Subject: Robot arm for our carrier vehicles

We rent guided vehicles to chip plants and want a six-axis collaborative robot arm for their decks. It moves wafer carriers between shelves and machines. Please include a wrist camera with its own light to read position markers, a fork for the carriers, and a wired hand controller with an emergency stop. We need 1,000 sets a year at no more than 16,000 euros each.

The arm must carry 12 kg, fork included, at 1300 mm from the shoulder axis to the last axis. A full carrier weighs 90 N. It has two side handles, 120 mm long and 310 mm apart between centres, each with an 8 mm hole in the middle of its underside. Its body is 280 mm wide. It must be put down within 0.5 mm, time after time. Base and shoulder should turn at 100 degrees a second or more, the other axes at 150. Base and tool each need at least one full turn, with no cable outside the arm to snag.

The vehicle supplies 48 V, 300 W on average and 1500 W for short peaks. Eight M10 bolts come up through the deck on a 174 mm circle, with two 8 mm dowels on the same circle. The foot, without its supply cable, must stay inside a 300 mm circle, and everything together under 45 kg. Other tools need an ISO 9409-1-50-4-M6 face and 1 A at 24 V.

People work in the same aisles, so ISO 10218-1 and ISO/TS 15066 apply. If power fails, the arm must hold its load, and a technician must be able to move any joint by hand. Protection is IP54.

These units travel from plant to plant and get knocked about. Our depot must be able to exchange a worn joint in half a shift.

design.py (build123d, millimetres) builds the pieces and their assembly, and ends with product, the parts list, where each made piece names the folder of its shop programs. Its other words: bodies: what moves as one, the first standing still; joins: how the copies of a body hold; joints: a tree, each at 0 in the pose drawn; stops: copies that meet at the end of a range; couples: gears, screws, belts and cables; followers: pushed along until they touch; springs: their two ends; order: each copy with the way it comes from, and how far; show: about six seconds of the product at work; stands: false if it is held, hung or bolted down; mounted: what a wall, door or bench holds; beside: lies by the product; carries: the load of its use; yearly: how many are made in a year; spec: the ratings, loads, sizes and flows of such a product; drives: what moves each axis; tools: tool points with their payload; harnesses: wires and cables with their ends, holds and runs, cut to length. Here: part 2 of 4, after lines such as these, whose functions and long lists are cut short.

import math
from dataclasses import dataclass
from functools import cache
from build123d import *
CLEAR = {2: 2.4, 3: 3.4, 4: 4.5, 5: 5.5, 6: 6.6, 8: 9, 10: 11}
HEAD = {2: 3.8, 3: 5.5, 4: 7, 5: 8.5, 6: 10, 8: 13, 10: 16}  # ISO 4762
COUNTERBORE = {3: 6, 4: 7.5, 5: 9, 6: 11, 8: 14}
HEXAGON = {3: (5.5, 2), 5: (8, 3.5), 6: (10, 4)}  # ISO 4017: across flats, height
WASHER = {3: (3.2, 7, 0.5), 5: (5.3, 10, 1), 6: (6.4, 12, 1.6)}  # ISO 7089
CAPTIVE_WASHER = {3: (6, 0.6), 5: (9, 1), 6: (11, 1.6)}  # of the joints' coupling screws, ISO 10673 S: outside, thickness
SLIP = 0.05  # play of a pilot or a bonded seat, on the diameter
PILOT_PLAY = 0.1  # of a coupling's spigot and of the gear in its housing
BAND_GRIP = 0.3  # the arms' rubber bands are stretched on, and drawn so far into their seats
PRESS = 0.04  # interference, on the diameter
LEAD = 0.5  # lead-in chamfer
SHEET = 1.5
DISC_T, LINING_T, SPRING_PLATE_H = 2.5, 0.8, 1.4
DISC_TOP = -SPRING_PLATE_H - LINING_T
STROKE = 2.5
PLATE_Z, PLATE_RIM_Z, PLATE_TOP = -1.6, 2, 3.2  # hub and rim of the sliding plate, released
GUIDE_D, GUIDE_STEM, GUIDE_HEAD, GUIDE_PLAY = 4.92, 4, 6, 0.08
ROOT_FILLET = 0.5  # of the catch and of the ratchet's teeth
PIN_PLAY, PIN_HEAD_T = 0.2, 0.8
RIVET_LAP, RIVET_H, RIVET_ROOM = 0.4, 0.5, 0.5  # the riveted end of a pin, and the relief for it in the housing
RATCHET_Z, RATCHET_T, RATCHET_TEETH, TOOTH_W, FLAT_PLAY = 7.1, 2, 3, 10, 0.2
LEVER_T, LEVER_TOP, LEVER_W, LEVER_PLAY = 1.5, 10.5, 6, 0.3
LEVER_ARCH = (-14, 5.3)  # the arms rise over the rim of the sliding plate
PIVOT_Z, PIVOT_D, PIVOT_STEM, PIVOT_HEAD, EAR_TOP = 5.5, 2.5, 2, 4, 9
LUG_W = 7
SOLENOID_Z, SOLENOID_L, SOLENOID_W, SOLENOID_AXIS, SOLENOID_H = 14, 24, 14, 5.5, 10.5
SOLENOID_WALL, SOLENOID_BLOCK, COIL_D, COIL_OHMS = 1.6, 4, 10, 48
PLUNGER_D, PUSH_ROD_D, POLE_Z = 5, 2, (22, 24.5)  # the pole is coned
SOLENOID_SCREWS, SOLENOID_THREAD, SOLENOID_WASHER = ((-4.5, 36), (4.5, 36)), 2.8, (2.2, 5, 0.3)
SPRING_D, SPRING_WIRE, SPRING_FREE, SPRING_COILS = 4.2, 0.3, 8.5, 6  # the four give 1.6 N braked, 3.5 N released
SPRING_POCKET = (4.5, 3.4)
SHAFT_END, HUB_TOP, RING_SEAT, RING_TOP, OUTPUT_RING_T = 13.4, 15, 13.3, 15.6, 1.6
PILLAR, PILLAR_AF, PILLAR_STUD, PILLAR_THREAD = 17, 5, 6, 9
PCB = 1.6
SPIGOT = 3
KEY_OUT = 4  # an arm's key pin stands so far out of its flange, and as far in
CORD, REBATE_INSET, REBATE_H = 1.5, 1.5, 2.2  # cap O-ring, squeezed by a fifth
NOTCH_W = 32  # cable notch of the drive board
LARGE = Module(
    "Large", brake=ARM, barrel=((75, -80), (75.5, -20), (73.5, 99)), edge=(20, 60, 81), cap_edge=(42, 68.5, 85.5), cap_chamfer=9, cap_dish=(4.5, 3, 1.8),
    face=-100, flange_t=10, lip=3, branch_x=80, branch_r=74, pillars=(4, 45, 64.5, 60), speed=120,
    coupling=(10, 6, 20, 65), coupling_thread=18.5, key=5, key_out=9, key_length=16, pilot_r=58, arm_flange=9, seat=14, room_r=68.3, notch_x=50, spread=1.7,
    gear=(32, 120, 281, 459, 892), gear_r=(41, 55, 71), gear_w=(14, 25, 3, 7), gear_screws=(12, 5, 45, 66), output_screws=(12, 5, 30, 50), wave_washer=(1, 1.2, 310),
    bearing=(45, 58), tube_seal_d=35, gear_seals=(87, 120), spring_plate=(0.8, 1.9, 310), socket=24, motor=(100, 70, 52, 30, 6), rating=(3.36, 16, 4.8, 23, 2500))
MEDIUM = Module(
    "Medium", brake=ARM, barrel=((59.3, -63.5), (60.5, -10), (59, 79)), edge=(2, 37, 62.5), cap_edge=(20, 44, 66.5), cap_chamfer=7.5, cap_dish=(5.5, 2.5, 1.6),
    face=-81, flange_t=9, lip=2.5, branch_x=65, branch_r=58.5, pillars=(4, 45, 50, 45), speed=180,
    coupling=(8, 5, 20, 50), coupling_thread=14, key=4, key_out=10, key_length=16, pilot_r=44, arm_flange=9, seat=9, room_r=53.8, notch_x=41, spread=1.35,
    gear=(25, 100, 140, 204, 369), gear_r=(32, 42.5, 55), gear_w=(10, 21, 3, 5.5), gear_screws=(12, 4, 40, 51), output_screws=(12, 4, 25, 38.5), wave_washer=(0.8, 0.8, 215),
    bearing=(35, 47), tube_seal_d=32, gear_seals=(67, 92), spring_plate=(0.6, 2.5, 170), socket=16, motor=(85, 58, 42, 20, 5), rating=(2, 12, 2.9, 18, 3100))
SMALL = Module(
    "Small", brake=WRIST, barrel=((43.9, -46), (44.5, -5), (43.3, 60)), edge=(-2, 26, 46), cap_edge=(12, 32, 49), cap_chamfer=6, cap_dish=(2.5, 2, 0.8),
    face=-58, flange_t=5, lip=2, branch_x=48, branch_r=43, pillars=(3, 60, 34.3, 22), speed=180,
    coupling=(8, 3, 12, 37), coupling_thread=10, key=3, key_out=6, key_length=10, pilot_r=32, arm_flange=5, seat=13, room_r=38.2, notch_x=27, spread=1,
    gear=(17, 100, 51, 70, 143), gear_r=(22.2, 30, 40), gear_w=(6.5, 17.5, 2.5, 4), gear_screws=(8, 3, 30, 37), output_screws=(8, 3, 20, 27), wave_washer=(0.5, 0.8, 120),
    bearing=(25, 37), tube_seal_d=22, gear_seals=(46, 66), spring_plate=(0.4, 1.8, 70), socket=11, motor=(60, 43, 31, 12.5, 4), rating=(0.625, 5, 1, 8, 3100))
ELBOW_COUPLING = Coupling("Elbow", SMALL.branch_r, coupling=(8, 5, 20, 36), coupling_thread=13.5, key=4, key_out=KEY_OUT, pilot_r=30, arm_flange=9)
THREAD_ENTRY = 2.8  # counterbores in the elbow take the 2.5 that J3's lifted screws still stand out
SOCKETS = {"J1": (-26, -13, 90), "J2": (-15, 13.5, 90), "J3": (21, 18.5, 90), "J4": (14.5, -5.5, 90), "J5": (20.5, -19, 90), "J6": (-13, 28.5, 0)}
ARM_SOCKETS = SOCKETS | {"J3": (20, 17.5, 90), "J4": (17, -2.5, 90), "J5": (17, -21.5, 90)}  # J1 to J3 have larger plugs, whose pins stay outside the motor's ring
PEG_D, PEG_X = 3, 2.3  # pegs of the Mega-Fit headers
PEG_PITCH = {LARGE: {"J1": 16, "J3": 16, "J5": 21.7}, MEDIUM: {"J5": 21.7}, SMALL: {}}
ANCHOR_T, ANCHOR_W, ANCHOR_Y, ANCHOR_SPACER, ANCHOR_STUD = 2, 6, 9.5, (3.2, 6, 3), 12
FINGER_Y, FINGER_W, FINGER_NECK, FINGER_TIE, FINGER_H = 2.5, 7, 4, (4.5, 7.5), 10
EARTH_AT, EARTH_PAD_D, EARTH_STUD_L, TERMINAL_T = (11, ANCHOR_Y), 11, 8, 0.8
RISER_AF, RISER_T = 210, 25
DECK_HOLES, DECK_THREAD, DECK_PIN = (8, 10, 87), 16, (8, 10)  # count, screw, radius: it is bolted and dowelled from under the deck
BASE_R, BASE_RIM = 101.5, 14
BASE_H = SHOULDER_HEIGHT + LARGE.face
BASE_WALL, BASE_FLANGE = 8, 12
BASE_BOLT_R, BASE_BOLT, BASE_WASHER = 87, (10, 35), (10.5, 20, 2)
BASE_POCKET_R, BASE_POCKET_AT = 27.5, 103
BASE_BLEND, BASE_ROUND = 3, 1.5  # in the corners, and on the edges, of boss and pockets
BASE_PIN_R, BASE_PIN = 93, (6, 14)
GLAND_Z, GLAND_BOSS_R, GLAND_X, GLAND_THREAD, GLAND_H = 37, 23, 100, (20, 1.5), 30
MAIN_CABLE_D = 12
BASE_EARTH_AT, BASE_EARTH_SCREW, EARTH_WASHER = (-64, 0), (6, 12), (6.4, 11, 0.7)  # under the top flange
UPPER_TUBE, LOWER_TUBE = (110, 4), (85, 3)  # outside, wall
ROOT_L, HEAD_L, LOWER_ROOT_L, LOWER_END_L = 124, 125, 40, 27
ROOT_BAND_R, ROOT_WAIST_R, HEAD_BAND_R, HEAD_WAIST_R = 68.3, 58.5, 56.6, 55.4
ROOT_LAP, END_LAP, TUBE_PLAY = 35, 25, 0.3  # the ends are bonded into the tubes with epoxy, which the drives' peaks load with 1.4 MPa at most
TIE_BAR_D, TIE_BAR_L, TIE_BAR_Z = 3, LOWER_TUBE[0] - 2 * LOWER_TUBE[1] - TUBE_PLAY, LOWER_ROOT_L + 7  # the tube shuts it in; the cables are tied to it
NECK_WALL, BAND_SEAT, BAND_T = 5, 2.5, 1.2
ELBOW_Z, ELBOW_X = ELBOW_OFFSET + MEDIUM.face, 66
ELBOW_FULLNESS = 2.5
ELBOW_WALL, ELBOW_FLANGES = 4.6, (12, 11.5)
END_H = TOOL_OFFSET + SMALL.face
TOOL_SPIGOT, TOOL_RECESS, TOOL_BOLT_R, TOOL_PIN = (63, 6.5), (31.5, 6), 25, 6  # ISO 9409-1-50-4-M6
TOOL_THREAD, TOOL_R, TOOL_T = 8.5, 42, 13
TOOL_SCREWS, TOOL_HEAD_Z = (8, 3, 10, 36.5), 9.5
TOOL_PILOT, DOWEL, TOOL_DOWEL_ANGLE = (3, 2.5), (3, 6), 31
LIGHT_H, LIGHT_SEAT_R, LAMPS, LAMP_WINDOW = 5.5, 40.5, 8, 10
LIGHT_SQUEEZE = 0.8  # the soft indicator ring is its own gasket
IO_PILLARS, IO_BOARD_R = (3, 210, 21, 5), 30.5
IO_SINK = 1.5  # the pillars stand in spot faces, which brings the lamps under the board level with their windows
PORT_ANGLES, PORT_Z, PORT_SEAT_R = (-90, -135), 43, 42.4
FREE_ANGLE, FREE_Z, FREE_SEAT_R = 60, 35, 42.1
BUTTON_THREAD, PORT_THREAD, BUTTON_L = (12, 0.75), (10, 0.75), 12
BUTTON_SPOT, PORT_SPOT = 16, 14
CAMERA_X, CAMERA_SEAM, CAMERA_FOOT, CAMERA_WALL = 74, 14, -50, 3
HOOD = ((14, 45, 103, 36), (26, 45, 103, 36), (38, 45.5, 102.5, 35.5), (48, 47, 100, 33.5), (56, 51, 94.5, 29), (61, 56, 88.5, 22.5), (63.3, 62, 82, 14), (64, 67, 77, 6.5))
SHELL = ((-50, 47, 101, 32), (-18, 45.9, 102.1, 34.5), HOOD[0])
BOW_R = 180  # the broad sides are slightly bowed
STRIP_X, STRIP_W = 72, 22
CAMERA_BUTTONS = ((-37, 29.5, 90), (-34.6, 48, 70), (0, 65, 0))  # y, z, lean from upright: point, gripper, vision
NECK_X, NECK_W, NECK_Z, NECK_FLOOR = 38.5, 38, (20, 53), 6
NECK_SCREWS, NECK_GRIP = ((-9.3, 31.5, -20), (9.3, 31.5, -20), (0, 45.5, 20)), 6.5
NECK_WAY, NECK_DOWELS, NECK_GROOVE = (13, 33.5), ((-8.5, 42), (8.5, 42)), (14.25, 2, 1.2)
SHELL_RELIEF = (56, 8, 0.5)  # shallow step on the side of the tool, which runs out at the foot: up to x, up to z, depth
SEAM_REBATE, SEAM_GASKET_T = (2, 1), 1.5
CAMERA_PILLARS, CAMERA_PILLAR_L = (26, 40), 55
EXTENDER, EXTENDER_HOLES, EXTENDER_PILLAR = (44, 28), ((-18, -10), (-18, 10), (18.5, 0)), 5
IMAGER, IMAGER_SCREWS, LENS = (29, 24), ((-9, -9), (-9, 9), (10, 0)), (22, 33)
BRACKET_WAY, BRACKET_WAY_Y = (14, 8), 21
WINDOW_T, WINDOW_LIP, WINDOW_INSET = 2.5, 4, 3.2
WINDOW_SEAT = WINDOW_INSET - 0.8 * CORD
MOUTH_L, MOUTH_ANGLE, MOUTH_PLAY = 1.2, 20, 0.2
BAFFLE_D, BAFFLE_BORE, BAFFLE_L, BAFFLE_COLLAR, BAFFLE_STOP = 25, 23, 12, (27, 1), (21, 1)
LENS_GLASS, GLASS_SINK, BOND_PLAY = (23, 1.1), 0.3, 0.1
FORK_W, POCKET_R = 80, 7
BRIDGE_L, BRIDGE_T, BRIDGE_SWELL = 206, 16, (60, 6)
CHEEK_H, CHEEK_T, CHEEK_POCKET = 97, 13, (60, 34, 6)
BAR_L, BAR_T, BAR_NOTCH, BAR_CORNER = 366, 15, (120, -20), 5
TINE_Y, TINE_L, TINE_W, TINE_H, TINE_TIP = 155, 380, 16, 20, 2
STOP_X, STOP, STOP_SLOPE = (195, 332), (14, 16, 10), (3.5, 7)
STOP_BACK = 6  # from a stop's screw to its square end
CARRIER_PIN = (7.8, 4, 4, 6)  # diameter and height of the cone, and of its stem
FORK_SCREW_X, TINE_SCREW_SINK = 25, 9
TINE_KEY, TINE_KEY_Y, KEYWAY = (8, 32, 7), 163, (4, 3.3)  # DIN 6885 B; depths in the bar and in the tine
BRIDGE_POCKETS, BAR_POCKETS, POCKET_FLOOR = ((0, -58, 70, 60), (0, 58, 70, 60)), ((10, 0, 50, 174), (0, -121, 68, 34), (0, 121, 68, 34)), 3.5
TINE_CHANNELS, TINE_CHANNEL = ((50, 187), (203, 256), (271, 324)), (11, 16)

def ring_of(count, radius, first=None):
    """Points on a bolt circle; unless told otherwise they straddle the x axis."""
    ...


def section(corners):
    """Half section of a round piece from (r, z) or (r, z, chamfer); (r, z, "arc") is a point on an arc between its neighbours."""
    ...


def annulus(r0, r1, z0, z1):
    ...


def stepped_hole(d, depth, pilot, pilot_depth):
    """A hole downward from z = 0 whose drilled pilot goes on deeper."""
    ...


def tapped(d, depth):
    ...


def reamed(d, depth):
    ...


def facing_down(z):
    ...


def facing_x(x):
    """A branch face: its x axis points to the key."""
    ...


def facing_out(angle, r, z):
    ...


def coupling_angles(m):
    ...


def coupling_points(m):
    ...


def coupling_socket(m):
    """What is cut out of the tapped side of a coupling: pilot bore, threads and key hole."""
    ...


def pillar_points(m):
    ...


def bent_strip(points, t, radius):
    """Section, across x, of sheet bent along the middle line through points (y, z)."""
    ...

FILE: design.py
def lever_arm_outline(b, top):
    """One arm seen from the side (x, z), with its two bends beginning at top: eye, arched shank and the round nose that presses the sliding plate."""
    p, half, nose = b.pivot_x, LEVER_W / 2, PLATE_TOP + LEVER_W / 2
    with BuildSketch() as sketch:
        with Locations((p, PIVOT_Z), (0, nose)):
            Circle(half)
        with Locations((p, top), (0, top)):
            Rectangle(LEVER_W, LEVER_W, align=(Align.CENTER, Align.MIN), mode=Mode.SUBTRACT)
        Polygon((p - half, top), (p - half, PIVOT_Z), (p, PIVOT_Z - 2.5), LEVER_ARCH, (0, PLATE_TOP + 0.4), (half, nose), (half, top), (-half, top),
                (-half, top - 0.3), (-half - 1.5, top - 0.3), (-half - 5, top + 1), (p + half + 5, top + 1), (p + half + 1.5, top - 0.3),
                (p + half, top - 0.3), (p + half, top), align=None)
        with Locations((p, PIVOT_Z)):
            Circle(PIVOT_STEM / 2, mode=Mode.SUBTRACT)
    return sketch.sketch


@cache
def make_brake_lever(b):
    y, z, bend = b.arm_y + LEVER_T / 2, LEVER_TOP - LEVER_T / 2, LEVER_TOP - 2 * LEVER_T
    with BuildPart() as lever:
        for side in (-y, y):
            extrude(Plane.XZ.offset(side) * lever_arm_outline(b, bend), LEVER_T / 2, both=True)
        extrude(Pos(b.pivot_x) * bent_strip([(-y, bend - 1), (-y, z), (y, z), (y, bend - 1)], LEVER_T, LEVER_T), LEVER_W / 2, both=True)
        extrude(bent_strip([(y, bend - 1), (y, z), (b.tab_y, z)], LEVER_T, LEVER_T), LEVER_W / 2, both=True)  # tab under the solenoid
    return lever.part


def ratchet_outline(b):
    with BuildSketch() as sketch:
        with PolarLocations(0, RATCHET_TEETH, 180 / RATCHET_TEETH):  # their radial flanks meet the catch flat
            Polygon((0, 0), polar(b.plate_r, -b.tooth_angle / 2), polar(b.plate_r, b.tooth_angle / 2), align=None)
        Circle(b.tip_r, mode=Mode.INTERSECT)
        Circle(b.root_r)
        fillet(sketch.vertices().filter_by(lambda v: abs(v.Y) > 1), ROOT_FILLET)
        with BuildSketch(mode=Mode.SUBTRACT):
            Circle(b.neck / 2 + 0.1)
            RegularPolygon(b.flats / 2, b.flat_count, major_radius=False, rotation=180 / b.flat_count, mode=Mode.INTERSECT)
    return sketch.sketch


@cache
def make_ratchet(b):
    with BuildPart() as ratchet:
        extrude(Pos(Z=RATCHET_Z) * ratchet_outline(b), RATCHET_T)
    return ratchet.part


@cache
def make_circlip(b):
    r = b.clip_groove / 2
    with BuildPart() as clip:
        with BuildSketch(Plane.XY.offset(RATCHET_Z + RATCHET_T)):
            with Locations((-0.6, 0)):
                Circle(r + 2.6)
            with Locations((r + 2, 3), (r + 2, -3)):
                Circle(2.3)
                Circle(1, mode=Mode.SUBTRACT)
            Circle(r, mode=Mode.SUBTRACT)
            with Locations((r, 0)):
                Rectangle(12, 2, mode=Mode.SUBTRACT)
        extrude(amount=b.clip_t)
    return clip.part


GUIDE_L = PLATE_TOP + STROKE - DISC_TOP
PIVOT_L = SHEET + 2 * LEVER_PLAY
SPRING_L = PLATE_Z + SPRING_POCKET[1] - DISC_TOP
# stem, sheet that it is riveted in, shank, its length, head
GUIDE_PIN = (GUIDE_STEM, DISC_T, GUIDE_D, GUIDE_L, GUIDE_HEAD)
PIVOT_PIN = (PIVOT_STEM, LEVER_T, PIVOT_D, PIVOT_L, PIVOT_HEAD)


def pin_section(pin, riveted=True):
    """A shouldered pin that seats on z = 0; before riveting, its stem is longer by what makes the rivet's head."""
    stem, sheet, d, length, head = pin
    r = (stem - SLIP) / 2
    rim = r + RIVET_LAP
    end = -sheet - RIVET_H * (1 if riveted else (rim / r) ** 2)
    tail = [(rim, end), (rim, -sheet), (r, -sheet)] if riveted else [(r, end)]
    return section([(0, end), *tail, (r, 0), (d / 2, 0), (d / 2, length), (head / 2, length), (head / 2, length + PIN_HEAD_T), (0, length + PIN_HEAD_T)])


@cache
def make_brake_pin(pin):
    with BuildPart() as part:
        revolve(pin_section(pin))
    return part.part


@cache
def make_return_spring():
    with BuildPart() as spring:
        revolve(annulus(SPRING_D / 2 - SPRING_WIRE, SPRING_D / 2, 0, SPRING_L))
    return spring.part


@cache
def make_solenoid():
    top, rod, bore = SOLENOID_Z + SOLENOID_L, PUSH_ROD_D / 2 + SLIP, PLUNGER_D / 2 + SLIP
    low, high = SOLENOID_Z + SOLENOID_WALL, top - SOLENOID_BLOCK
    with BuildPart() as solenoid:
        with Locations((0, SOLENOID_AXIS, SOLENOID_Z)):
            Box(SOLENOID_W, SOLENOID_H, SOLENOID_L, align=(Align.CENTER, Align.MAX, Align.MIN))
        with Locations((0, SOLENOID_AXIS, low)):
            Box(SOLENOID_W - 2 * SOLENOID_WALL, SOLENOID_H, high - low, align=(Align.CENTER, Align.MAX, Align.MIN), mode=Mode.SUBTRACT)
        revolve(annulus(0, COIL_D / 2, low, high))
        revolve(section([(0, SOLENOID_Z), (rod, SOLENOID_Z), (rod, POLE_Z[0]), (bore, POLE_Z[1]), (bore, top), (0, top)]), mode=Mode.SUBTRACT)
        with Locations(Plane.XZ.offset(-SOLENOID_AXIS)), Locations(SOLENOID_SCREWS):
            Hole(1, SOLENOID_THREAD)
    return solenoid.part


@cache
def make_plunger():
    end, rod, r, collar = SOLENOID_Z + SOLENOID_L + 1, PUSH_ROD_D / 2, PLUNGER_D / 2, SOLENOID_Z - STROKE
    with BuildPart() as plunger:  # its upper end is the hand release; the button on its push rod keeps it in the frame
        revolve(section([(0, LEVER_TOP), (0.4, LEVER_TOP), (rod + 0.6, LEVER_TOP + 0.5), (rod + 0.6, collar), (rod, collar), (rod, POLE_Z[0]), (r, POLE_Z[1]),
                         (r, end, 0.4), (0, end)]))
    return plunger.part


def encoder_hub_section(b):
    bore, z = (b.neck + SLIP) / 2, RATCHET_Z + RATCHET_T + b.clip_t
    pilot, rim = b.motor_ring_r[0] - SLIP / 2, b.motor_ring_r[0] + 2
    return section([(bore, z, 0.3), (bore + 3, z), (bore + 4, RING_SEAT - 1.2), (rim, RING_SEAT - 1.2), (rim, RING_SEAT), (pilot, RING_SEAT), (pilot, HUB_TOP), (bore, HUB_TOP)])


@cache
def make_encoder_hub(b):
    with BuildPart() as hub:
        revolve(encoder_hub_section(b))
    return hub.part


@cache
def make_motor_ring(b):
    with BuildPart() as ring:
        revolve(annulus(*b.motor_ring_r, RING_SEAT, RING_TOP))
        chamfer(ring.edges().group_by(Axis.Z)[0].filter_by(GeomType.CIRCLE), 0.3)
    return ring.part


@cache
def make_output_ring(b):
    with BuildPart() as ring:
        revolve(annulus(b.tube / 2 - 0.5, b.output_ring_r, RING_TOP - OUTPUT_RING_T, RING_TOP))
        chamfer(ring.edges().group_by(Axis.Z)[0].filter_by(GeomType.CIRCLE), 0.2)
    return ring.part


@cache
def drive_board_blank(m):
    b = m.brake
    with BuildPart() as board:
        with BuildSketch():
            Circle(m.board_r)
            Circle(b.tube / 2 + 0.7, mode=Mode.SUBTRACT)
            with Locations((m.notch_x + 20, 0)):
                RectangleRounded(40, NOTCH_W, 2, mode=Mode.SUBTRACT)
            with Locations((0, b.upright_y - SOLENOID_H - 0.7 + 30)):
                RectangleRounded(SOLENOID_W + 2, 60, 1, mode=Mode.SUBTRACT)
            with PolarLocations(m.pillars[2] + 5, m.pillars[0], m.pillars[1]):
                SlotCenterToCenter(10, 3.2, mode=Mode.SUBTRACT)
        extrude(amount=PCB)
    return board.part


def socket_place(m, ref):
    x, y, turn = (SOCKETS if m is SMALL else ARM_SOCKETS)[ref]
    return (x * m.spread, y * m.spread), turn


@cache
def make_drive_board(m):
    with BuildPart() as board:
        add(drive_board_blank(m))
        for ref, pitch in PEG_PITCH[m].items():
            with Locations(socket_place(m, ref)[0]), Locations((PEG_X, 0)), GridLocations(0, pitch, 1, 2):
                Hole(PEG_D / 2)
    return board.part


def finger_places(m):
    """x of the fingers that the cables are tied to: over the centre tube and over the notch."""
    return 0, m.notch_x + 4


def anchor_pillars(m):
    return 0, m.pillars[0] // 2


def anchor_outline(m):
    """The flat bridge: from one pillar past both fingers, and between the sockets to the other."""
    first, second = (pillar_points(m)[k] for k in anchor_pillars(m))
    start, end = (-7, ANCHOR_Y), (finger_places(m)[1], ANCHOR_Y)
    if m is SMALL:
        lines = [(second, (-11, 0), start), ((11, ANCHOR_Y), (11, 24), first)]
    else:
        lines = [(second, (-15, -15), (-11, 0), start), (end, first)]
    with BuildSketch() as sketch:
        with Locations(start):
            Rectangle(finger_places(m)[1] + FINGER_W / 2 - start[0], ANCHOR_W, align=(Align.MIN, Align.CENTER))
        for line in lines:
            for a, b in zip(line, line[1:]):
                SlotCenterPoint((Vector(a) + Vector(b)) / 2, b, ANCHOR_W)
        with Locations(first, second):
            Circle(LUG_W / 2)
            Circle(CLEAR[3] / 2, mode=Mode.SUBTRACT)
        with Locations(EARTH_AT):
            Circle(EARTH_PAD_D / 2)
            Circle(1.5, mode=Mode.SUBTRACT)
    return sketch.sketch


@cache
def make_tie_anchor(m):
    y, z, (low, high) = FINGER_Y + ANCHOR_T / 2, ANCHOR_T / 2, FINGER_TIE
    with BuildPart() as anchor:
        extrude(anchor_outline(m), ANCHOR_T)
        for x in finger_places(m):
            extrude(Pos(x) * bent_strip([(ANCHOR_Y, z), (y, z), (y, FINGER_H)], ANCHOR_T, ANCHOR_T), FINGER_W / 2, both=True)
        with BuildSketch(Plane.XZ):  # notches that keep the ties on
            with Locations([(x, (low + high) / 2) for x in finger_places(m)]), GridLocations(FINGER_W, 0, 2, 1):
                Rectangle(FINGER_W - FINGER_NECK, high - low)
        extrude(amount=ANCHOR_Y, both=True, mode=Mode.SUBTRACT)
    return anchor.part


# ================================================================ standard parts
def hexagon_socket(across, top, depth):
    with BuildSketch(Plane.XY.offset(top), mode=Mode.PRIVATE) as socket:
        RegularPolygon(across / 2, 6, major_radius=False)
    extrude(socket.sketch, -depth, mode=Mode.SUBTRACT)


@cache
def make_cap_screw(d, length):
    with BuildPart() as screw:
        revolve(section([(0, -length), (d / 2, -length, d / 10), (d / 2, 0), (HEAD[d] / 2, 0), (HEAD[d] / 2, d, d / 10), (0, d)]))
        hexagon_socket({2: 1.5, 3: 2.5, 4: 3, 5: 4, 6: 5, 10: 8}[d], d, 0.55 * d)
    return screw.part


@cache
def make_hexagon_screw(d, length):
    with BuildPart() as screw:
        with BuildSketch():
            RegularPolygon(HEXAGON[d][0] / 2, 6, major_radius=False, rotation=30)
        extrude(amount=HEXAGON[d][1])
        revolve(section([(0, -length), (d / 2, -length, d / 10), (d / 2, 0), (0, 0)]))
    return screw.part


@cache
def make_coupling_screw(d, length):
    outside, t = CAPTIVE_WASHER[d]
    with BuildPart() as screw:
        add(make_hexagon_screw(d, length))
        revolve(annulus(0, outside / 2, -t, 0))  # captive hard washer, small enough to lift into the housing with the head
    return screw.part


@cache
def make_button_screw(length):
    with BuildPart() as screw:  # ISO 7380 M3
        revolve(section([(0, -length), (1.5, -length, 0.3), (1.5, 0), (2.85, 0), (2.85, 0.3), (2.3, 1.1, "arc"), (1.3, 1.65), (0, 1.65)]))
        hexagon_socket(2, 1.65, 1.1)
    return screw.part


@cache
def make_pan_screw(d, length):
    with BuildPart() as screw:
        revolve(section([(0, -length), (d / 2, -length, d / 10), (d / 2, 0), (d, 0), (d, 0.8 * d, 0.3 * d), (0, 0.8 * d)]))
        with Locations((0, 0, 0.8 * d)), PolarLocations(0, 2, angular_range=180):
            Box(d, d / 4, d, mode=Mode.SUBTRACT)
    return screw.part


@cache
def make_nut():
    with BuildPart() as nut:  # ISO 4032 M3
        with BuildSketch():
            RegularPolygon(HEXAGON[3][0] / 2, 6, major_radius=False, rotation=30)
            Circle(1.5, mode=Mode.SUBTRACT)
        extrude(amount=2.4)
    return nut.part


@cache
def make_earth_stud():
    with BuildPart() as stud:  # M3; its head is clinched flush into the sheet
        revolve(section([(0, 0), (1.5 + PRESS / 2, 0), (1.5 + PRESS / 2, ANCHOR_T), (1.5, ANCHOR_T), (1.5, EARTH_STUD_L, 0.3), (0, EARTH_STUD_L)]))
    return stud.part


@cache
def make_earth_nut():
    with BuildPart() as nut:
        revolve(annulus(1.5, WASHER[3][1] / 2, 0, WASHER[3][2]))  # captive toothed washer
        with Locations((0, 0, WASHER[3][2])):
            add(make_nut())
    return nut.part


@cache
def make_dowel(d, length):
    with BuildPart() as pin:
        revolve(section([(0, 0), (d / 2, 0, 0.3), (d / 2, length, 0.3), (0, length)]))
    return pin.part


@cache
def make_washer(bore, outside, t):
    with BuildPart() as washer:
        revolve(annulus(bore / 2, outside / 2, 0, t))
    return washer.part


@cache
def make_pillar(length, stud=PILLAR_STUD):
    with BuildPart() as pillar:
        with BuildSketch():
            RegularPolygon(PILLAR_AF / 2, 6, major_radius=False, rotation=30)
        extrude(amount=length)
        revolve(section([(0, -stud), (1.5, -stud, 0.3), (1.5, 0), (0, 0)]))
        with Locations((0, 0, length)):
            Hole(1.5, min(7, length - 0.5))
    return pillar.part


# ================================================================ riser plate and base
BASE_BOLTS = ring_of(4, BASE_BOLT_R)
BASE_PINS = ring_of(2, BASE_PIN_R)
BASE_POCKETS = ring_of(4, BASE_POCKET_AT)
DECK_POINTS, DECK_PINS = ring_of(DECK_HOLES[0], DECK_HOLES[2]), ring_of(2, DECK_HOLES[2], 0)


@cache
def make_riser_plate():
    with BuildPart() as plate:
        with BuildSketch():
            RegularPolygon(RISER_AF / 2, 8, major_radius=False, rotation=22.5)
        extrude(amount=RISER_T)
        chamfer(plate.edges().group_by(Axis.Z)[-1], 1)
        with Locations((0, 0, RISER_T)):
            with Locations(BASE_BOLTS):
                Hole(BASE_BOLT[0] / 2)
            with Locations(BASE_PINS):
                add(reamed(BASE_PIN[0] - 0.02, BASE_PIN[1] / 2), mode=Mode.SUBTRACT)
        with Locations(facing_down(0)):
            with Locations(DECK_POINTS):
                add(tapped(DECK_HOLES[1], DECK_THREAD), mode=Mode.SUBTRACT)
            with Locations(DECK_PINS):
                add(reamed(*DECK_PIN), mode=Mode.SUBTRACT)
    return plate.part


def gland_boss(r, z0):
    with BuildSketch(Plane.YZ) as sketch:
        with BuildLine():
            arch = CenterArc((0, GLAND_Z), r, 10, 160)
            foot = (arch @ 0).X + ((arch @ 0).Y - z0) * math.tan(math.radians(10))
            Polyline(arch @ 1, (-foot, z0), (foot, z0), arch @ 0)
        make_face()
    return sketch.sketch


@cache
def base_room(stock):
    with BuildPart() as room:
        revolve(section([(0, -stock), (BASE_R - 2 * BASE_WALL, -stock), (BASE_R - 2 * BASE_WALL - 1.5, 28), (LARGE.branch_r - 2.5, BASE_H - BASE_FLANGE, 1.5),
                         (LARGE.pilot_r - 1, BASE_H - BASE_FLANGE), (LARGE.pilot_r - 1.6, BASE_H + 2), (0, BASE_H + 2)]))
        with Locations((0, 0, -2)), Locations(BASE_POCKETS):  # towers round the bolt pockets
            Cone(BASE_POCKET_R + 5, BASE_POCKET_R + 8, BASE_H, align=(Align.CENTER, Align.CENTER, Align.MIN), mode=Mode.SUBTRACT)
    return room.part


@cache
def base_casting(stock=0):
    rim, slope = BASE_R - 0.3, (BASE_R - 0.3 - LARGE.branch_r) / (BASE_H - 1 - BASE_RIM)
    with BuildPart() as pockets:
        with BuildSketch(Plane.XY.offset(BASE_RIM + 1.2)):
            with PolarLocations(BASE_POCKET_AT, len(BASE_POCKETS), 45):
                Circle(BASE_POCKET_R)
        extrude(amount=BASE_H, taper=-1)
        fillet(pockets.edges().group_by(Axis.Z)[0], BASE_ROUND)
    with BuildPart() as base:
        revolve(Rot(Z=180) * section([(0, -stock), (rim + slope * (BASE_RIM + stock), -stock), (LARGE.branch_r, BASE_H - 1), (LARGE.branch_r, BASE_H + stock),
                                      (0, BASE_H + stock)]))
        extrude(gland_boss(GLAND_BOSS_R, -stock), BASE_R + 20)
        fillet(base.edges(Select.NEW).filter_by(lambda edge: edge.bounding_box().max.Z > BASE_RIM), BASE_BLEND)
        revolve(Rot(Z=180) * section([(0, -stock), (BASE_R, -stock), (BASE_R - 1.4, BASE_H + stock), (0, BASE_H + stock)]), mode=Mode.INTERSECT)
        skirt = base.faces().sort_by_distance((-BASE_R, 0, BASE_RIM / 2))[0]
        fillet(skirt.edges().filter_by(lambda edge: edge.bounding_box().min.Z > 1), BASE_ROUND)
        add(pockets.part, mode=Mode.SUBTRACT)
        cone = base.faces().filter_by(GeomType.CONE).sort_by(SortBy.AREA)[-1]
        fillet([edge for wire in cone.inner_wires() for edge in wire.edges()], BASE_ROUND)
        add(base_room(stock), mode=Mode.SUBTRACT)
    return base.part


GLAND_SEAT = GLAND_X - 1


@cache
def make_base():
    with BuildPart() as base:
        add(base_casting())
        with Locations((0, 0, BASE_RIM + 1.2)), Locations(BASE_BOLTS):
            CounterBoreHole(CLEAR[BASE_BOLT[0]] / 2, BASE_WASHER[1] / 2 + 1, 1.2)
        with Locations(facing_down(0)), Locations(BASE_PINS):
            add(reamed(BASE_PIN[0] + 0.03, BASE_PIN[1] / 2 + 0.5), mode=Mode.SUBTRACT)
        with Locations(facing_out(0, GLAND_SEAT + 3, GLAND_Z)):
            CounterBoreHole(GLAND_THREAD[0] / 2, 15, 3, 35)
        with Locations((0, 0, BASE_H)):
            add(coupling_socket(LARGE), mode=Mode.SUBTRACT)
            with Locations(BASE_EARTH_AT):
                Hole(BASE_EARTH_SCREW[0] / 2, BASE_FLANGE)
    return base.part


@cache
def make_gland():
    r = MAIN_CABLE_D / 2
    with BuildPart() as gland:
        for z, height in ((1, 5.5), (10, 12)):  # body and cap nut
            with BuildSketch(Plane.XY.offset(z)):
                RegularPolygon(12.5, 6, major_radius=False)
            extrude(amount=height)
        revolve(section([(0, -9), (10, -9, 0.8), (10, 0), (12, 0), (12, 1), (10.6, 1), (10.6, 22), (12.2, 22), (11, 27, "arc"), (8, GLAND_H), (0, GLAND_H)]))
        Hole(r)
    return gland.part


# ================================================================ arms: each end has a flange, a groove for the screw heads and a seat for a rubber band
ARM_BAND_R = {LARGE: ROOT_BAND_R, MEDIUM: HEAD_BAND_R, ELBOW_COUPLING: LOWER_TUBE[0] / 2, SMALL: LOWER_TUBE[0] / 2}


def groove_end(m):
    return m.coupling[2] + HEXAGON[m.coupling[1]][1] + 0.5


def neck_r(m):
    return m.coupling[3] - HEXAGON[m.coupling[1]][0]


def head_seat(m):
    return m.arm_flange + WASHER[m.coupling[1]][2]


def band_seat(m):
    return m.branch_r - BAND_T


def arm_end_front(m):
    """From the bore over spigot, flange and groove to where the band ends."""
    spigot, z, r = m.pilot_r - PILOT_PLAY / 2, groove_end(m), ARM_BAND_R[m]
    return [(neck_r(m) - NECK_WALL, -SPIGOT, LEAD), (spigot, -SPIGOT, LEAD), (spigot, 0), (band_seat(m), 0), (band_seat(m), m.arm_flange),
            (neck_r(m), m.arm_flange), (neck_r(m), z), (r - BAND_T, z), (r - BAND_T, z + BAND_SEAT), (r, z + BAND_SEAT)]


def arm_end_back(tube, length, lap, bore):
    r, spigot = tube[0] / 2, tube[0] / 2 - tube[1] - TUBE_PLAY / 2
    return [(r, length), (spigot, length), (spigot, length + lap, LEAD), (bore, length + lap, LEAD)]


def root_section():
    m, bore = LARGE, UPPER_TUBE[0] / 2 - 2 * UPPER_TUBE[1]
    return section([*arm_end_front(m), (ROOT_WAIST_R, 75, "arc"), *arm_end_back(UPPER_TUBE, ROOT_L, ROOT_LAP, bore), (bore, ROOT_L - 4), (neck_r(m) - NECK_WALL, ROOT_L - 20)])


def head_section():
    m, bore = MEDIUM, UPPER_TUBE[0] / 2 - UPPER_TUBE[1] - 2.5
    return section([*arm_end_front(m), (HEAD_WAIST_R, 75, "arc"), *arm_end_back(UPPER_TUBE, HEAD_L, END_LAP, bore),
                    (bore, groove_end(m) + 16), (neck_r(m) - NECK_WALL, groove_end(m) + 6)])


def lower_end_section(m, length, lap):
    bore = LOWER_TUBE[0] / 2 - 2 * LOWER_TUBE[1]
    return section([*arm_end_front(m), *arm_end_back(LOWER_TUBE, length, lap, bore), (bore, length - 2), (neck_r(m) - NECK_WALL, groove_end(m) + 5)])


def arm_end(m, profile):
    _, d, _, radius = m.coupling
    with BuildPart() as end:
        revolve(profile)
        with BuildSketch():  # the screws are slid in from the side, each with its washer
            with Locations([Rot(Z=angle) * Pos(radius + 10) for angle in coupling_angles(m)]):
                SlotCenterToCenter(20, CLEAR[d])
        extrude(amount=m.arm_flange, mode=Mode.SUBTRACT)
        with Locations(facing_down(0)), Locations((radius, 0)):
            add(stepped_hole(m.key - 0.02, KEY_OUT, m.key - 0.2, m.arm_flange), mode=Mode.SUBTRACT)
    return end.part


@cache
def make_upper_arm_root():
    return arm_end(LARGE, root_section())  # the upper arm is bonded from three lengths that the lathe takes


@cache
def make_upper_arm_head():
    return arm_end(MEDIUM, head_section())


@cache
def make_lower_arm_root():
    with BuildPart() as root:  # the lower arm is bonded from a tube and two turned ends
        add(arm_end(ELBOW_COUPLING, lower_end_section(ELBOW_COUPLING, LOWER_ROOT_L, ROOT_LAP)))
        with Locations(Plane.XZ), Locations((0, TIE_BAR_Z)):
            Hole(TIE_BAR_D / 2 + SLIP)
    return root.part


@cache
def make_lower_arm_end():
    return arm_end(SMALL, lower_end_section(SMALL, LOWER_END_L, END_LAP))


@cache
def make_tie_bar():
    with BuildPart() as bar:
        Cylinder(TIE_BAR_D / 2, TIE_BAR_L)
    return bar.part


@cache
def make_arm_tube(tube, length):
    with BuildPart() as part:
        with BuildSketch():
            Circle(tube[0] / 2)
            Circle(tube[0] / 2 - tube[1], mode=Mode.SUBTRACT)
        extrude(amount=length)
    return part.part


def arm_band_corners(m):
    r, z, heads = ARM_BAND_R[m], groove_end(m), head_seat(m) + HEXAGON[m.coupling[1]][1]
    front, back = band_seat(m) - BAND_GRIP, r - BAND_T - BAND_GRIP
    return [(front, 0), (m.branch_r, 0, 0.3), (m.branch_r, heads), (r, z + BAND_SEAT, 0.3), (back, z + BAND_SEAT), (back, z), (front, heads)]


@cache
def make_arm_band(m):
    with BuildPart() as band:
        revolve(section(arm_band_corners(m)))
    return band.part

@cache
def elbow_body(wall=0):
    """Quarter bend from the J3 flange (facing +z) to the lower arm (facing +x)."""
    r0, r1, sections = MEDIUM.branch_r, SMALL.branch_r, []
    for k in range(9):
        angle = k * math.pi / 16
        c, s = abs(math.cos(angle)), math.sin(angle)
        inner = Vector(ELBOW_X - (ELBOW_X - r0) * c, 0, ELBOW_Z - (ELBOW_Z - r1) * s)
        full = (c ** ELBOW_FULLNESS + s ** ELBOW_FULLNESS) ** (-1 / ELBOW_FULLNESS)
        outer = Vector(ELBOW_X - (ELBOW_X + r0) * c * full, 0, ELBOW_Z - (ELBOW_Z + r1) * s * full)
        across = outer - inner
        with BuildSketch(Plane((inner + outer) / 2, x_dir=across, z_dir=across.cross(Vector(0, 1, 0)))) as sketch:
            Ellipse(across.length / 2 - wall, r1 + (r0 - r1) * c * c - wall - 0.001)
        sections.append(sketch.sketch)
    with BuildPart() as body:
        loft(sections)
    return body.part


@cache
def elbow_room():
    with BuildPart() as room:
        add(elbow_body(ELBOW_WALL))
        with Locations((ELBOW_X - ELBOW_FLANGES[1], 0, ELBOW_Z - ELBOW_FLANGES[0])):
            Box(200, 200, 200, align=(Align.MAX, Align.CENTER, Align.MAX), mode=Mode.INTERSECT)
        for m, face in ((MEDIUM, Plane.XY.offset(ELBOW_Z + 5)), (ELBOW_COUPLING, facing_x(ELBOW_X + 5))):
            with BuildSketch(face):
                Circle(m.pilot_r - 1)
            extrude(amount=-m.coupling_thread - 5)
    return room.part


@cache
def make_elbow():
    with BuildPart() as elbow:
        add(elbow_body())
        add(elbow_room(), mode=Mode.SUBTRACT)
        for m, face in ((MEDIUM, Plane.XY.offset(ELBOW_Z)), (ELBOW_COUPLING, facing_x(ELBOW_X))):
            with Locations(face):
                add(coupling_socket(m), mode=Mode.SUBTRACT)
        with Locations((0, 0, ELBOW_Z)), Locations(coupling_points(MEDIUM)):
            Hole(CLEAR[MEDIUM.coupling[1]] / 2, THREAD_ENTRY)
    return elbow.part


# ================================================================ end module
END_R = SMALL.branch_r
TOOL_BOLTS = ring_of(4, TOOL_BOLT_R)
TOOL_SCREW_POINTS = ring_of(TOOL_SCREWS[0], TOOL_SCREWS[3])
TOOL_DOWEL = polar(TOOL_SCREWS[3], TOOL_DOWEL_ANGLE)
NECK = Plane((NECK_X, 0, sum(NECK_Z) / 2), x_dir=(0, 1, 0), z_dir=(1, 0, 0))
NECK_SEATS = [Plane((NECK_X, y, z), x_dir=(0, 1, 0), z_dir=Vector(-1, 0, 0).rotate(Axis.Y, slant)).offset(NECK_GRIP) for y, z, slant in NECK_SCREWS]
IO_POINTS = ring_of(IO_PILLARS[0], IO_PILLARS[2], IO_PILLARS[1])
IO_FOOT = TOOL_T - IO_SINK
IO_Z = IO_FOOT + IO_PILLARS[3]
PORT_FACES = [facing_out(angle, PORT_SEAT_R, PORT_Z) for angle in PORT_ANGLES]
FREE_FACE = facing_out(FREE_ANGLE, FREE_SEAT_R, FREE_Z)
BUTTON_FACES = [Plane((STRIP_X, y, z), x_dir=(1, 0, 0), z_dir=(0, *polar(1, 90 + lean))) for y, z, lean in CAMERA_BUTTONS]
CAMERA_POINTS = [(x * CAMERA_PILLARS[0] / 2, y * CAMERA_PILLARS[1] / 2) for x in (-1, 1) for y in (-1, 1)]
BRACKET_Z = CAMERA_SEAM - SHEET
LAMP_BOARD_Z = BRACKET_Z - CAMERA_PILLAR_L - PCB


def tool_flange_section():
    (spigot, h), (recess, depth) = TOOL_SPIGOT, TOOL_RECESS
    pilot, wall, top = SMALL.pilot_r - 1 - SLIP / 2, TOOL_PILOT[0], TOOL_T - 1 + TOOL_PILOT[1]
    return section([(0, depth), (recess / 2, depth), (recess / 2, 0, LEAD), (spigot / 2, 0, LEAD), (spigot / 2, h), (TOOL_R, h, 2), (TOOL_R, TOOL_T - 1),
                    (pilot, TOOL_T - 1), (pilot, top, 0.3), (pilot - wall, top, 0.3), (pilot - wall, TOOL_T), (0, TOOL_T)])


@cache
def make_tool_flange():
    with BuildPart() as flange:
        revolve(tool_flange_section())
        with Locations(facing_down(0)):
            with Locations(TOOL_BOLTS):
                add(tapped(6, TOOL_THREAD - 1), mode=Mode.SUBTRACT)
            with Locations((TOOL_BOLT_R, 0)):
                add(reamed(TOOL_PIN + 0.01, 6.5), mode=Mode.SUBTRACT)
            with Locations(TOOL_SCREW_POINTS):
                CounterBoreHole(CLEAR[3] / 2, COUNTERBORE[3] / 2, TOOL_HEAD_Z)
        with Locations((0, 0, TOOL_T)), Locations(IO_POINTS):
            Hole(COUNTERBORE[4] / 2, IO_SINK)
        with Locations((0, 0, IO_FOOT)), Locations(IO_POINTS):
            add(tapped(3, 5.5), mode=Mode.SUBTRACT)
        with Locations((*TOOL_DOWEL, TOOL_T - 1)):
            add(reamed(DOWEL[0] - 0.02, DOWEL[1] / 2), mode=Mode.SUBTRACT)
    return flange.part


def neck_way():
    with BuildSketch(Plane.YZ.offset(NECK_X)) as sketch:
        with Locations((0, NECK_WAY[1])):
            Circle(NECK_WAY[0] / 2)
    return sketch.sketch


def end_body_section():
    r, step, z = SMALL.pilot_r, LIGHT_SEAT_R, TOOL_T - 1
    return section([(r - 1, z, 0.3), (step, z, 0.3), (step, z + LIGHT_H), (END_R, z + LIGHT_H), (END_R, END_H, LEAD), (r, END_H, LEAD),
                    (r, END_H - SPIGOT - LEAD), (r - 1, END_H - SPIGOT - LEAD)])


@cache
def make_end_body():
    count, d, _, radius = SMALL.coupling
    with BuildPart() as body:
        revolve(end_body_section())
        with BuildSketch(Plane.XY.offset(TOOL_T - 1)):  # windows behind the indicator ring
            with PolarLocations(END_R - 8, LAMPS):
                Rectangle(16, LAMP_WINDOW)
        extrude(amount=LIGHT_H - 0.5, mode=Mode.SUBTRACT)
        with Locations((NECK_X, 0, NECK_Z[0] - 0.5)):  # seat of the camera
            Box(10, 60, NECK_Z[1] - NECK_Z[0] + 1, align=(Align.MIN, Align.CENTER, Align.MIN), mode=Mode.SUBTRACT)
        with Locations((0, 0, END_H)):
            with Locations(ring_of(count, radius)):
                add(tapped(d, SMALL.coupling_thread - 1), mode=Mode.SUBTRACT)
            with Locations((-radius, 0)):
                add(reamed(SMALL.key + 0.03, SMALL.key_out + 0.5), mode=Mode.SUBTRACT)
        with Locations(facing_down(TOOL_T - 1)), Locations(TOOL_SCREW_POINTS):
            add(tapped(3, 9), mode=Mode.SUBTRACT)
        with Locations(TOOL_DOWEL), Locations(facing_down(TOOL_T - 1)):
            add(reamed(DOWEL[0] + 0.03, DOWEL[1] / 2 + 0.5), mode=Mode.SUBTRACT)
        extrude(neck_way(), -12, mode=Mode.SUBTRACT)
        with BuildSketch(NECK):  # groove of the O-ring
            Circle(NECK_GROOVE[0] + NECK_GROOVE[1] / 2)
            Circle(NECK_GROOVE[0] - NECK_GROOVE[1] / 2, mode=Mode.SUBTRACT)
        extrude(amount=-NECK_GROOVE[2], mode=Mode.SUBTRACT)
        with Locations(Plane.YZ.offset(NECK_X)), Locations(NECK_DOWELS):
            add(reamed(DOWEL[0] - 0.02, DOWEL[1] / 2), mode=Mode.SUBTRACT)
        with Locations([seat.offset(10) for seat in NECK_SEATS]):
            add(stepped_hole(COUNTERBORE[3], 10, CLEAR[3], 12 + NECK_GRIP), mode=Mode.SUBTRACT)
        for faces, thread, spot in ((PORT_FACES, PORT_THREAD, PORT_SPOT), ([FREE_FACE], BUTTON_THREAD, BUTTON_SPOT)):
            with Locations([face.offset(2) for face in faces]):
                CounterBoreHole(thread[0] / 2, spot / 2, 2, 16)
    return body.part


def indicator_ring_section():
    low, high = TOOL_T - 1 - LIGHT_SQUEEZE / 2, TOOL_T - 1 + LIGHT_H + LIGHT_SQUEEZE / 2
    return section([(LIGHT_SEAT_R + 0.1, low), (END_R - 0.4, low), (END_R, high), (LIGHT_SEAT_R, high)])


@cache
def make_indicator_ring():
    with BuildPart() as ring:
        revolve(indicator_ring_section())
    return ring.part


@cache
def make_io_board():
    with BuildPart() as board:
        with BuildSketch():
            Circle(IO_BOARD_R)
            with Locations(IO_POINTS):
                Circle(1.6, mode=Mode.SUBTRACT)
        extrude(amount=PCB)
    return board.part


@cache
def make_button():
    r = BUTTON_THREAD[0] / 2
    with BuildPart() as button:
        revolve(section([(0, -BUTTON_L), (r, -BUTTON_L, 0.5), (r, 0), (r + 1, 0), (r + 1, 1.4, 0.8), (4.4, 1.4), (4.4, 0.6), (4, 0.6), (4, 1.8, 0.4), (0, 1.8)]))
    return button.part


@cache
def make_tool_socket():
    r = PORT_THREAD[0] / 2
    with BuildPart() as socket:  # M8, IEC 61076-2-104
        revolve(section([(0, -BUTTON_L), (r, -BUTTON_L, 0.4), (r, 0), (6.3, 0), (6.3, 1), (4, 1), (4, -4), (0, -4)]))
    return socket.part


@cache
def make_socket_cap():
    with BuildPart() as cap:
        with BuildSketch(Plane.XY.offset(1)):
            RegularPolygon(5.5, 6, major_radius=False)
        extrude(amount=3)
        revolve(annulus(0, 4, -3, 1))
        with Locations((0, 0, 4)):
            Box(8, 1, 2, mode=Mode.SUBTRACT)
    return cap.part


def cushion(depth, width, corner, inset):
    """A rounded rectangle whose sides at +x and -x are bowed."""
    x, y, r = depth / 2 - inset, width / 2 - inset, BOW_R - inset
    end = x - r + math.sqrt(r * r - y * y)
    with BuildSketch() as sketch:
        with BuildLine():
            for s in (1, -1):
                ThreePointArc((s * end, -s * y), (s * x, 0), (s * end, s * y))
                Line((s * end, s * y), (-s * end, s * y))
        make_face()
        fillet(sketch.vertices(), corner - inset)
    return sketch.sketch


def camera_outline(row, inset=0, z=None):
    height, near, far, half = row
    with BuildSketch(Plane.XY.offset(height if z is None else z)) as sketch:
        with Locations(((near + far) / 2, 0)):
            add(cushion(far - near, 2 * half, 0.43 * min(far - near, 2 * half), inset))
    return sketch.sketch


def neck_outline(x, inset=0):
    with BuildSketch(Plane.YZ.offset(x)) as sketch:
        with Locations((0, sum(NECK_Z) / 2)):
            add(cushion(NECK_Z[1] - NECK_Z[0], NECK_W, 8, inset), rotation=90)
    return sketch.sketch


@cache
def hood_skin():
    with BuildPart() as strip:  # raised band that runs over the top and carries the buttons
        loft([camera_outline(row, -0.6, row[0] + 0.6 * (row[0] > 50)) for row in HOOD])
        with BuildSketch(Plane.XZ):
            with Locations((STRIP_X, CAMERA_SEAM + 44)):
                SlotOverall(80, STRIP_W, rotation=90)
        extrude(amount=50, both=True, mode=Mode.INTERSECT)
    with BuildPart() as hood:
        loft([camera_outline(row) for row in HOOD])
        add(strip.part)
        extrude(neck_outline(NECK_X), 20)
        with Locations(BUTTON_FACES):
            Cone(10.4, 7.4, 3, align=(Align.CENTER, Align.CENTER, Align.MAX))
    return hood.part


@cache
def hood_room():
    with BuildPart() as room:
        loft([camera_outline(row, CAMERA_WALL, row[0] - CAMERA_WALL * max(row[0] - 38, 0) / 25) for row in HOOD[:-1]])
        extrude(neck_outline(NECK_X + NECK_FLOOR, CAMERA_WALL), 15)
        with BuildSketch(Plane.XY.offset(CAMERA_SEAM)):  # bosses for the pillars
            with Locations([(CAMERA_X + x, 1.5 * y) for x, y in CAMERA_POINTS]):
                SlotCenterToCenter(CAMERA_PILLARS[1] / 2, 8, rotation=90)
        extrude(amount=7, mode=Mode.SUBTRACT)
    return room.part


@cache
def make_camera_hood():
    with BuildPart() as hood:
        add(hood_skin())
        add(hood_room(), mode=Mode.SUBTRACT)
        extrude(neck_way(), NECK_FLOOR, mode=Mode.SUBTRACT)
        with Locations(NECK_SEATS):
            Hole(1.5, NECK_GRIP + NECK_FLOOR + 2)  # M3
        with Locations([Plane((NECK_X, y, z), z_dir=(-1, 0, 0)) for y, z in NECK_DOWELS]):
            Hole((DOWEL[0] + 0.03) / 2, DOWEL[1] / 2 + 0.5)
        with Locations(BUTTON_FACES):
            Hole(BUTTON_THREAD[0] / 2, 8)
        with Locations((CAMERA_X, 0, CAMERA_SEAM)), Locations(CAMERA_POINTS):
            Hole(1.5, 8)  # M3
    return hood.part


@cache
def shell_body(wall=0, set_back=(0, 0, 0)):
    """set_back: of the side toward the tool, at foot, waist and seam."""
    with BuildPart() as body:
        loft([camera_outline((z, near + back, far, half), wall) for (z, near, far, half), back in zip(SHELL, set_back)])
    return body.part


def shell_room():
    return shell_body(CAMERA_WALL, (0, SHELL_RELIEF[2], SHELL_RELIEF[2] / 2))


@cache
def shell_skin():
    x, z, depth = SHELL_RELIEF
    with BuildPart() as relief:
        with BuildSketch(Plane.XZ):
            with Locations((x, z)):
                RectangleRounded(40, 80, 4, align=Align.MAX)
        extrude(amount=50, both=True)
        add(shell_body(-0.05, (-0.1, depth, depth)), mode=Mode.SUBTRACT)
    with BuildPart() as skin:
        add(shell_body())
        add(relief.part, mode=Mode.SUBTRACT)
    return skin.part


def seam_lip():
    return camera_outline(HOOD[0], SEAM_REBATE[0])


@cache
def make_seam_gasket():
    with BuildPart() as gasket:
        extrude(camera_outline(HOOD[0], 0.2, 0), SEAM_GASKET_T)
        extrude(camera_outline(HOOD[0], SEAM_REBATE[0], 0), SEAM_GASKET_T, mode=Mode.SUBTRACT)
    return gasket.part


@cache
def make_neck_seal():
    with BuildPart() as seal:
        Torus(NECK_GROOVE[0], CORD / 2)
    return seal.part


def window_seat(z=CAMERA_FOOT):
    return camera_outline(SHELL[0], WINDOW_SEAT, z)


@cache
def make_camera_shell():
    with BuildPart() as shell:
        add(shell_skin())
        add(shell_room(), mode=Mode.SUBTRACT)
        extrude(camera_outline(HOOD[0], -1) - seam_lip(), -SEAM_REBATE[1], mode=Mode.SUBTRACT)
        extrude(window_seat(), MOUTH_L + REBATE_H, mode=Mode.SUBTRACT)  # seat of the O-ring
        mouth = camera_outline(SHELL[0], WINDOW_SEAT - MOUTH_L * math.tan(math.radians(MOUTH_ANGLE)))
        loft([mouth, window_seat(CAMERA_FOOT + MOUTH_L)], ruled=True, mode=Mode.SUBTRACT)
    return shell.part


@cache
def make_camera_bracket():
    with BuildPart() as bracket:
        extrude(Pos(-CAMERA_X) * camera_outline(HOOD[0], CAMERA_WALL + 0.5, 0), SHEET)
        with Locations([*CAMERA_POINTS, *IMAGER_SCREWS, *EXTENDER_HOLES]):
            Hole(CLEAR[3] / 2)
        with BuildSketch():
            with GridLocations(0, 2 * BRACKET_WAY_Y, 1, 2):
                RectangleRounded(*BRACKET_WAY, 2)
        extrude(amount=SHEET, mode=Mode.SUBTRACT)
    return bracket.part


@cache
def make_extender_board():
    with BuildPart() as board:
        with BuildSketch():
            RectangleRounded(*EXTENDER, 3)
            with Locations(EXTENDER_HOLES):
                Circle(1.6, mode=Mode.SUBTRACT)
        extrude(amount=PCB)
    return board.part


@cache
def make_imager():
    side, height = IMAGER
    r, end = LENS[0] / 2, -height - LENS[1]
    with BuildPart() as camera:
        with BuildSketch():
            RectangleRounded(side, side, 2)
        extrude(amount=-height)
        revolve(section([(0, -height), (r - 2, -height), (r - 2, -height - 6), (r, -height - 6), (r, end, 0.6), (r - 2.5, end), (r - 3.5, end + 2), (0, end + 1)]))
        with Locations(IMAGER_SCREWS):
            Hole(1.5, 6)
    return camera.part


@cache
def make_light_board():
    with BuildPart() as board:
        extrude(Pos(-CAMERA_X) * camera_outline(SHELL[0], CAMERA_WALL + 0.5, 0), PCB)
        Hole(BAFFLE_D / 2 + 0.5)
        with Locations(CAMERA_POINTS):
            Hole(1.6)
    return board.part


@cache
def make_light_window():
    with BuildPart() as window:
        extrude(camera_outline(SHELL[0]), -WINDOW_T, taper=4)
        extrude(camera_outline(SHELL[0], WINDOW_SEAT + MOUTH_PLAY), MOUTH_L, taper=3)
        extrude(camera_outline(SHELL[0], WINDOW_INSET), WINDOW_LIP)
        extrude(camera_outline(SHELL[0], WINDOW_INSET + 1.5), WINDOW_LIP, taper=-1, mode=Mode.SUBTRACT)
        with BuildSketch(Plane.XY.offset(CAMERA_FOOT)):
            with Locations([(CAMERA_X + x, y) for x, y in CAMERA_POINTS]):
                Circle(3.2)
        extrude(amount=LAMP_BOARD_Z - CAMERA_FOOT, taper=1)
        with Locations((CAMERA_X, 0, CAMERA_FOOT - WINDOW_T)), Locations(CAMERA_POINTS):
            Cone(1.6, 1.75, LAMP_BOARD_Z - CAMERA_FOOT + WINDOW_T, align=(Align.CENTER, Align.CENTER, Align.MIN), mode=Mode.SUBTRACT)
        with Locations((CAMERA_X, 0, CAMERA_FOOT - WINDOW_T)):
            Cone((BAFFLE_D + BOND_PLAY) / 2, BAFFLE_D / 2 + BOND_PLAY, WINDOW_T, align=(Align.CENTER, Align.CENTER, Align.MIN), mode=Mode.SUBTRACT)
    return window.part


def lens_baffle_section():
    """From the window's outer face: the seat of the glass, the stop behind it, and the tube round the lens."""
    r, seat, stop, collar, z = BAFFLE_D / 2, (LENS_GLASS[0] + BOND_PLAY) / 2, BAFFLE_STOP[0] / 2, BAFFLE_COLLAR[0] / 2, GLASS_SINK + LENS_GLASS[1]
    return section([(seat, 0), (r, 0, 0.3), (r, WINDOW_T), (collar, WINDOW_T), (collar, WINDOW_T + BAFFLE_COLLAR[1]), (r, WINDOW_T + BAFFLE_COLLAR[1]),
                    (r, BAFFLE_L, 0.3), (BAFFLE_BORE / 2, BAFFLE_L, 0.3), (BAFFLE_BORE / 2, z + BAFFLE_STOP[1]), (stop, z + BAFFLE_STOP[1]), (stop, z), (seat, z)])


@cache
def make_lens_baffle():
    with BuildPart() as baffle:
        revolve(lens_baffle_section())
    return baffle.part


@cache
def make_lens_glass():
    with BuildPart() as glass:
        Cylinder(LENS_GLASS[0] / 2, LENS_GLASS[1], align=(Align.CENTER, Align.CENTER, Align.MIN))
        chamfer(glass.edges().filter_by(GeomType.CIRCLE), 0.2)
    return glass.part


@cache
def make_window_seal():
    path = camera_outline(SHELL[0], WINDOW_INSET - 0.4 * CORD, CAMERA_FOOT + MOUTH_L + REBATE_H / 2).wire()
    with BuildPart() as seal:
        with BuildSketch(Plane(path @ 0, z_dir=path % 0)):
            Circle(CORD / 2)
        sweep(path=path)
    return seal.part


# ================================================================ fork
CHEEK_Y = (BRIDGE_L - CHEEK_T) / 2
CHEEK_POINTS = [(x * FORK_SCREW_X, y * CHEEK_Y) for x in (-1, 1) for y in (-1, 1)]
TINE_POINTS = [(x * FORK_SCREW_X, y * TINE_Y) for x in (-1, 1) for y in (-1, 1)]
CARRIER_PIN_X = sum(STOP_X) / 2
KEYWAY_Y = TINE_KEY_Y - TINE_KEY[1] / 2
BAR_Z = -BRIDGE_T - CHEEK_H


def fork_outline(length, swell, corner=0):
    """A bar along y whose back edge stands out, or is set back, in the middle."""
    x, y, (width, out) = FORK_W / 2, length / 2, swell
    inner, outer = width / 2, width / 2 + abs(out)
    with BuildSketch() as sketch:
        Polygon((x, -y), (x, y), (-x, y), (-x, outer), (-x - out, inner), (-x - out, -inner), (-x, -outer), (-x, -y), align=None)
        fillet(sketch.vertices().filter_by(lambda v: abs(v.Y) < y - 1), 8)
        if corner:
            fillet(sketch.vertices().filter_by(lambda v: abs(v.Y) > y - 1), corner)
    return sketch.sketch


def fork_pockets(pockets):
    with BuildSketch(Plane.XY.offset(-POCKET_FLOOR)) as sketch:
        for x, y, length, width in pockets:
            with Locations((x, y)):
                RectangleRounded(length, width, POCKET_R)
    return sketch.sketch


@cache
def make_fork_bridge():
    with BuildPart() as bridge:
        extrude(fork_outline(BRIDGE_L, BRIDGE_SWELL), -BRIDGE_T)
        extrude(fork_pockets(BRIDGE_POCKETS), -BRIDGE_T, mode=Mode.SUBTRACT)
        revolve(section([(0, 0), ((TOOL_RECESS[0] - SLIP) / 2, 0), ((TOOL_RECESS[0] - SLIP) / 2, SPIGOT, LEAD), (0, SPIGOT)]))
        with Locations(facing_down(-BRIDGE_T)), Locations(TOOL_BOLTS):
            CounterBoreHole(CLEAR[6] / 2, COUNTERBORE[6] / 2, 6)
        with Locations(CHEEK_POINTS):
            CounterBoreHole(CLEAR[5] / 2, COUNTERBORE[5] / 2, 6)
        with Locations((TOOL_BOLT_R, 0)):
            add(reamed(TOOL_PIN - 0.02, 8), mode=Mode.SUBTRACT)
    return bridge.part


CHEEK_POCKET_Y = (CHEEK_POCKET[1] + 6) / 2


@cache
def make_fork_cheek():
    with BuildPart() as cheek:
        Box(FORK_W, CHEEK_H, CHEEK_T)
        with BuildSketch(Plane.XY.offset(CHEEK_T / 2)):
            with GridLocations(0, 2 * CHEEK_POCKET_Y, 1, 2):
                RectangleRounded(*CHEEK_POCKET[:2], POCKET_R)
        extrude(amount=-CHEEK_POCKET[2], mode=Mode.SUBTRACT)
        for side in (-1, 1):
            with Locations(Plane((0, side * CHEEK_H / 2, 0), x_dir=(1, 0, 0), z_dir=(0, side, 0))), GridLocations(2 * FORK_SCREW_X, 0, 2, 1):
                add(tapped(5, 12.5), mode=Mode.SUBTRACT)
    return cheek.part


@cache
def make_fork_bar():
    with BuildPart() as bar:
        extrude(fork_outline(BAR_L, BAR_NOTCH, BAR_CORNER), -BAR_T)
        extrude(fork_pockets(BAR_POCKETS), -BAR_T, mode=Mode.SUBTRACT)
        with BuildSketch():
            with PolarLocations(KEYWAY_Y + 20, 2, 90):
                SlotCenterToCenter(40, TINE_KEY[0] - PRESS)
        extrude(amount=-KEYWAY[0], mode=Mode.SUBTRACT)
        with Locations(facing_down(-BAR_T)), Locations(CHEEK_POINTS):
            CounterBoreHole(CLEAR[5] / 2, COUNTERBORE[5] / 2, 5.5)
        with Locations(TINE_POINTS):
            Hole(2.5)  # M5
    return bar.part


@cache
def make_tine_key():
    with BuildPart() as key:
        Box(*TINE_KEY, align=(Align.CENTER, Align.CENTER, Align.MIN))
        chamfer(key.edges().filter_by(Axis.Y), 0.3)
    return key.part


def tine_outline():
    with BuildSketch() as sketch:
        with Locations((-FORK_W / 2, 0)):
            Rectangle(TINE_L, TINE_W, align=(Align.MIN, Align.CENTER))
        chamfer(sketch.vertices().group_by(Axis.X)[-1], TINE_TIP)
    return sketch.sketch


def tine_channels():
    with BuildSketch() as sketch:
        for start, end in TINE_CHANNELS:
            with Locations(((start + end) / 2, 0)):
                SlotOverall(end - start, TINE_CHANNEL[0])
    return sketch.sketch


@cache
def make_fork_tine():
    with BuildPart() as tine:
        extrude(tine_outline(), TINE_H)
        extrude(tine_channels(), TINE_CHANNEL[1], mode=Mode.SUBTRACT)
        Box(TINE_KEY[0] + SLIP, TINE_W, 2 * KEYWAY[1], mode=Mode.SUBTRACT)
        with Locations((0, 0, TINE_H)):
            with GridLocations(2 * FORK_SCREW_X, 0, 2, 1):
                CounterBoreHole(CLEAR[5] / 2, COUNTERBORE[5] / 2, TINE_SCREW_SINK)
            with Locations([(x, 0) for x in STOP_X]):
                add(tapped(4, 9), mode=Mode.SUBTRACT)
            with Locations((CARRIER_PIN_X, 0)):
                Hole(CARRIER_PIN[2] / 2, CARRIER_PIN[3] + 0.5)
    return tine.part


def stop_corners():
    """A stop seen from the side (x, z); its sloping face leads the carrier's handle down onto the tine."""
    front, height = STOP[0] - STOP_BACK, STOP[2]
    return [(-STOP_BACK, 0), (front, 0), (front, height - STOP_SLOPE[1]), (front - STOP_SLOPE[0], height), (-STOP_BACK, height)]


@cache
def make_fork_stop():
    with BuildPart() as stop:
        with BuildSketch(Plane.XZ):
            Polygon(*stop_corners(), align=None)
        extrude(amount=STOP[1] / 2, both=True)
        with Locations((0, 0, STOP[2])):
            CounterBoreHole(CLEAR[4] / 2, COUNTERBORE[4] / 2, 4.5)
    return stop.part


def carrier_pin_section():
    d, height, stem, length = CARRIER_PIN
    r = (stem + PRESS / 2) / 2
    return section([(0, -length), (r, -length, 0.3), (r, 0), (d / 2, 0), (d / 2, 0.5), (1, height), (0, height)])


@cache
def make_carrier_pin():
    with BuildPart() as pin:
        revolve(carrier_pin_section())
    return pin.part
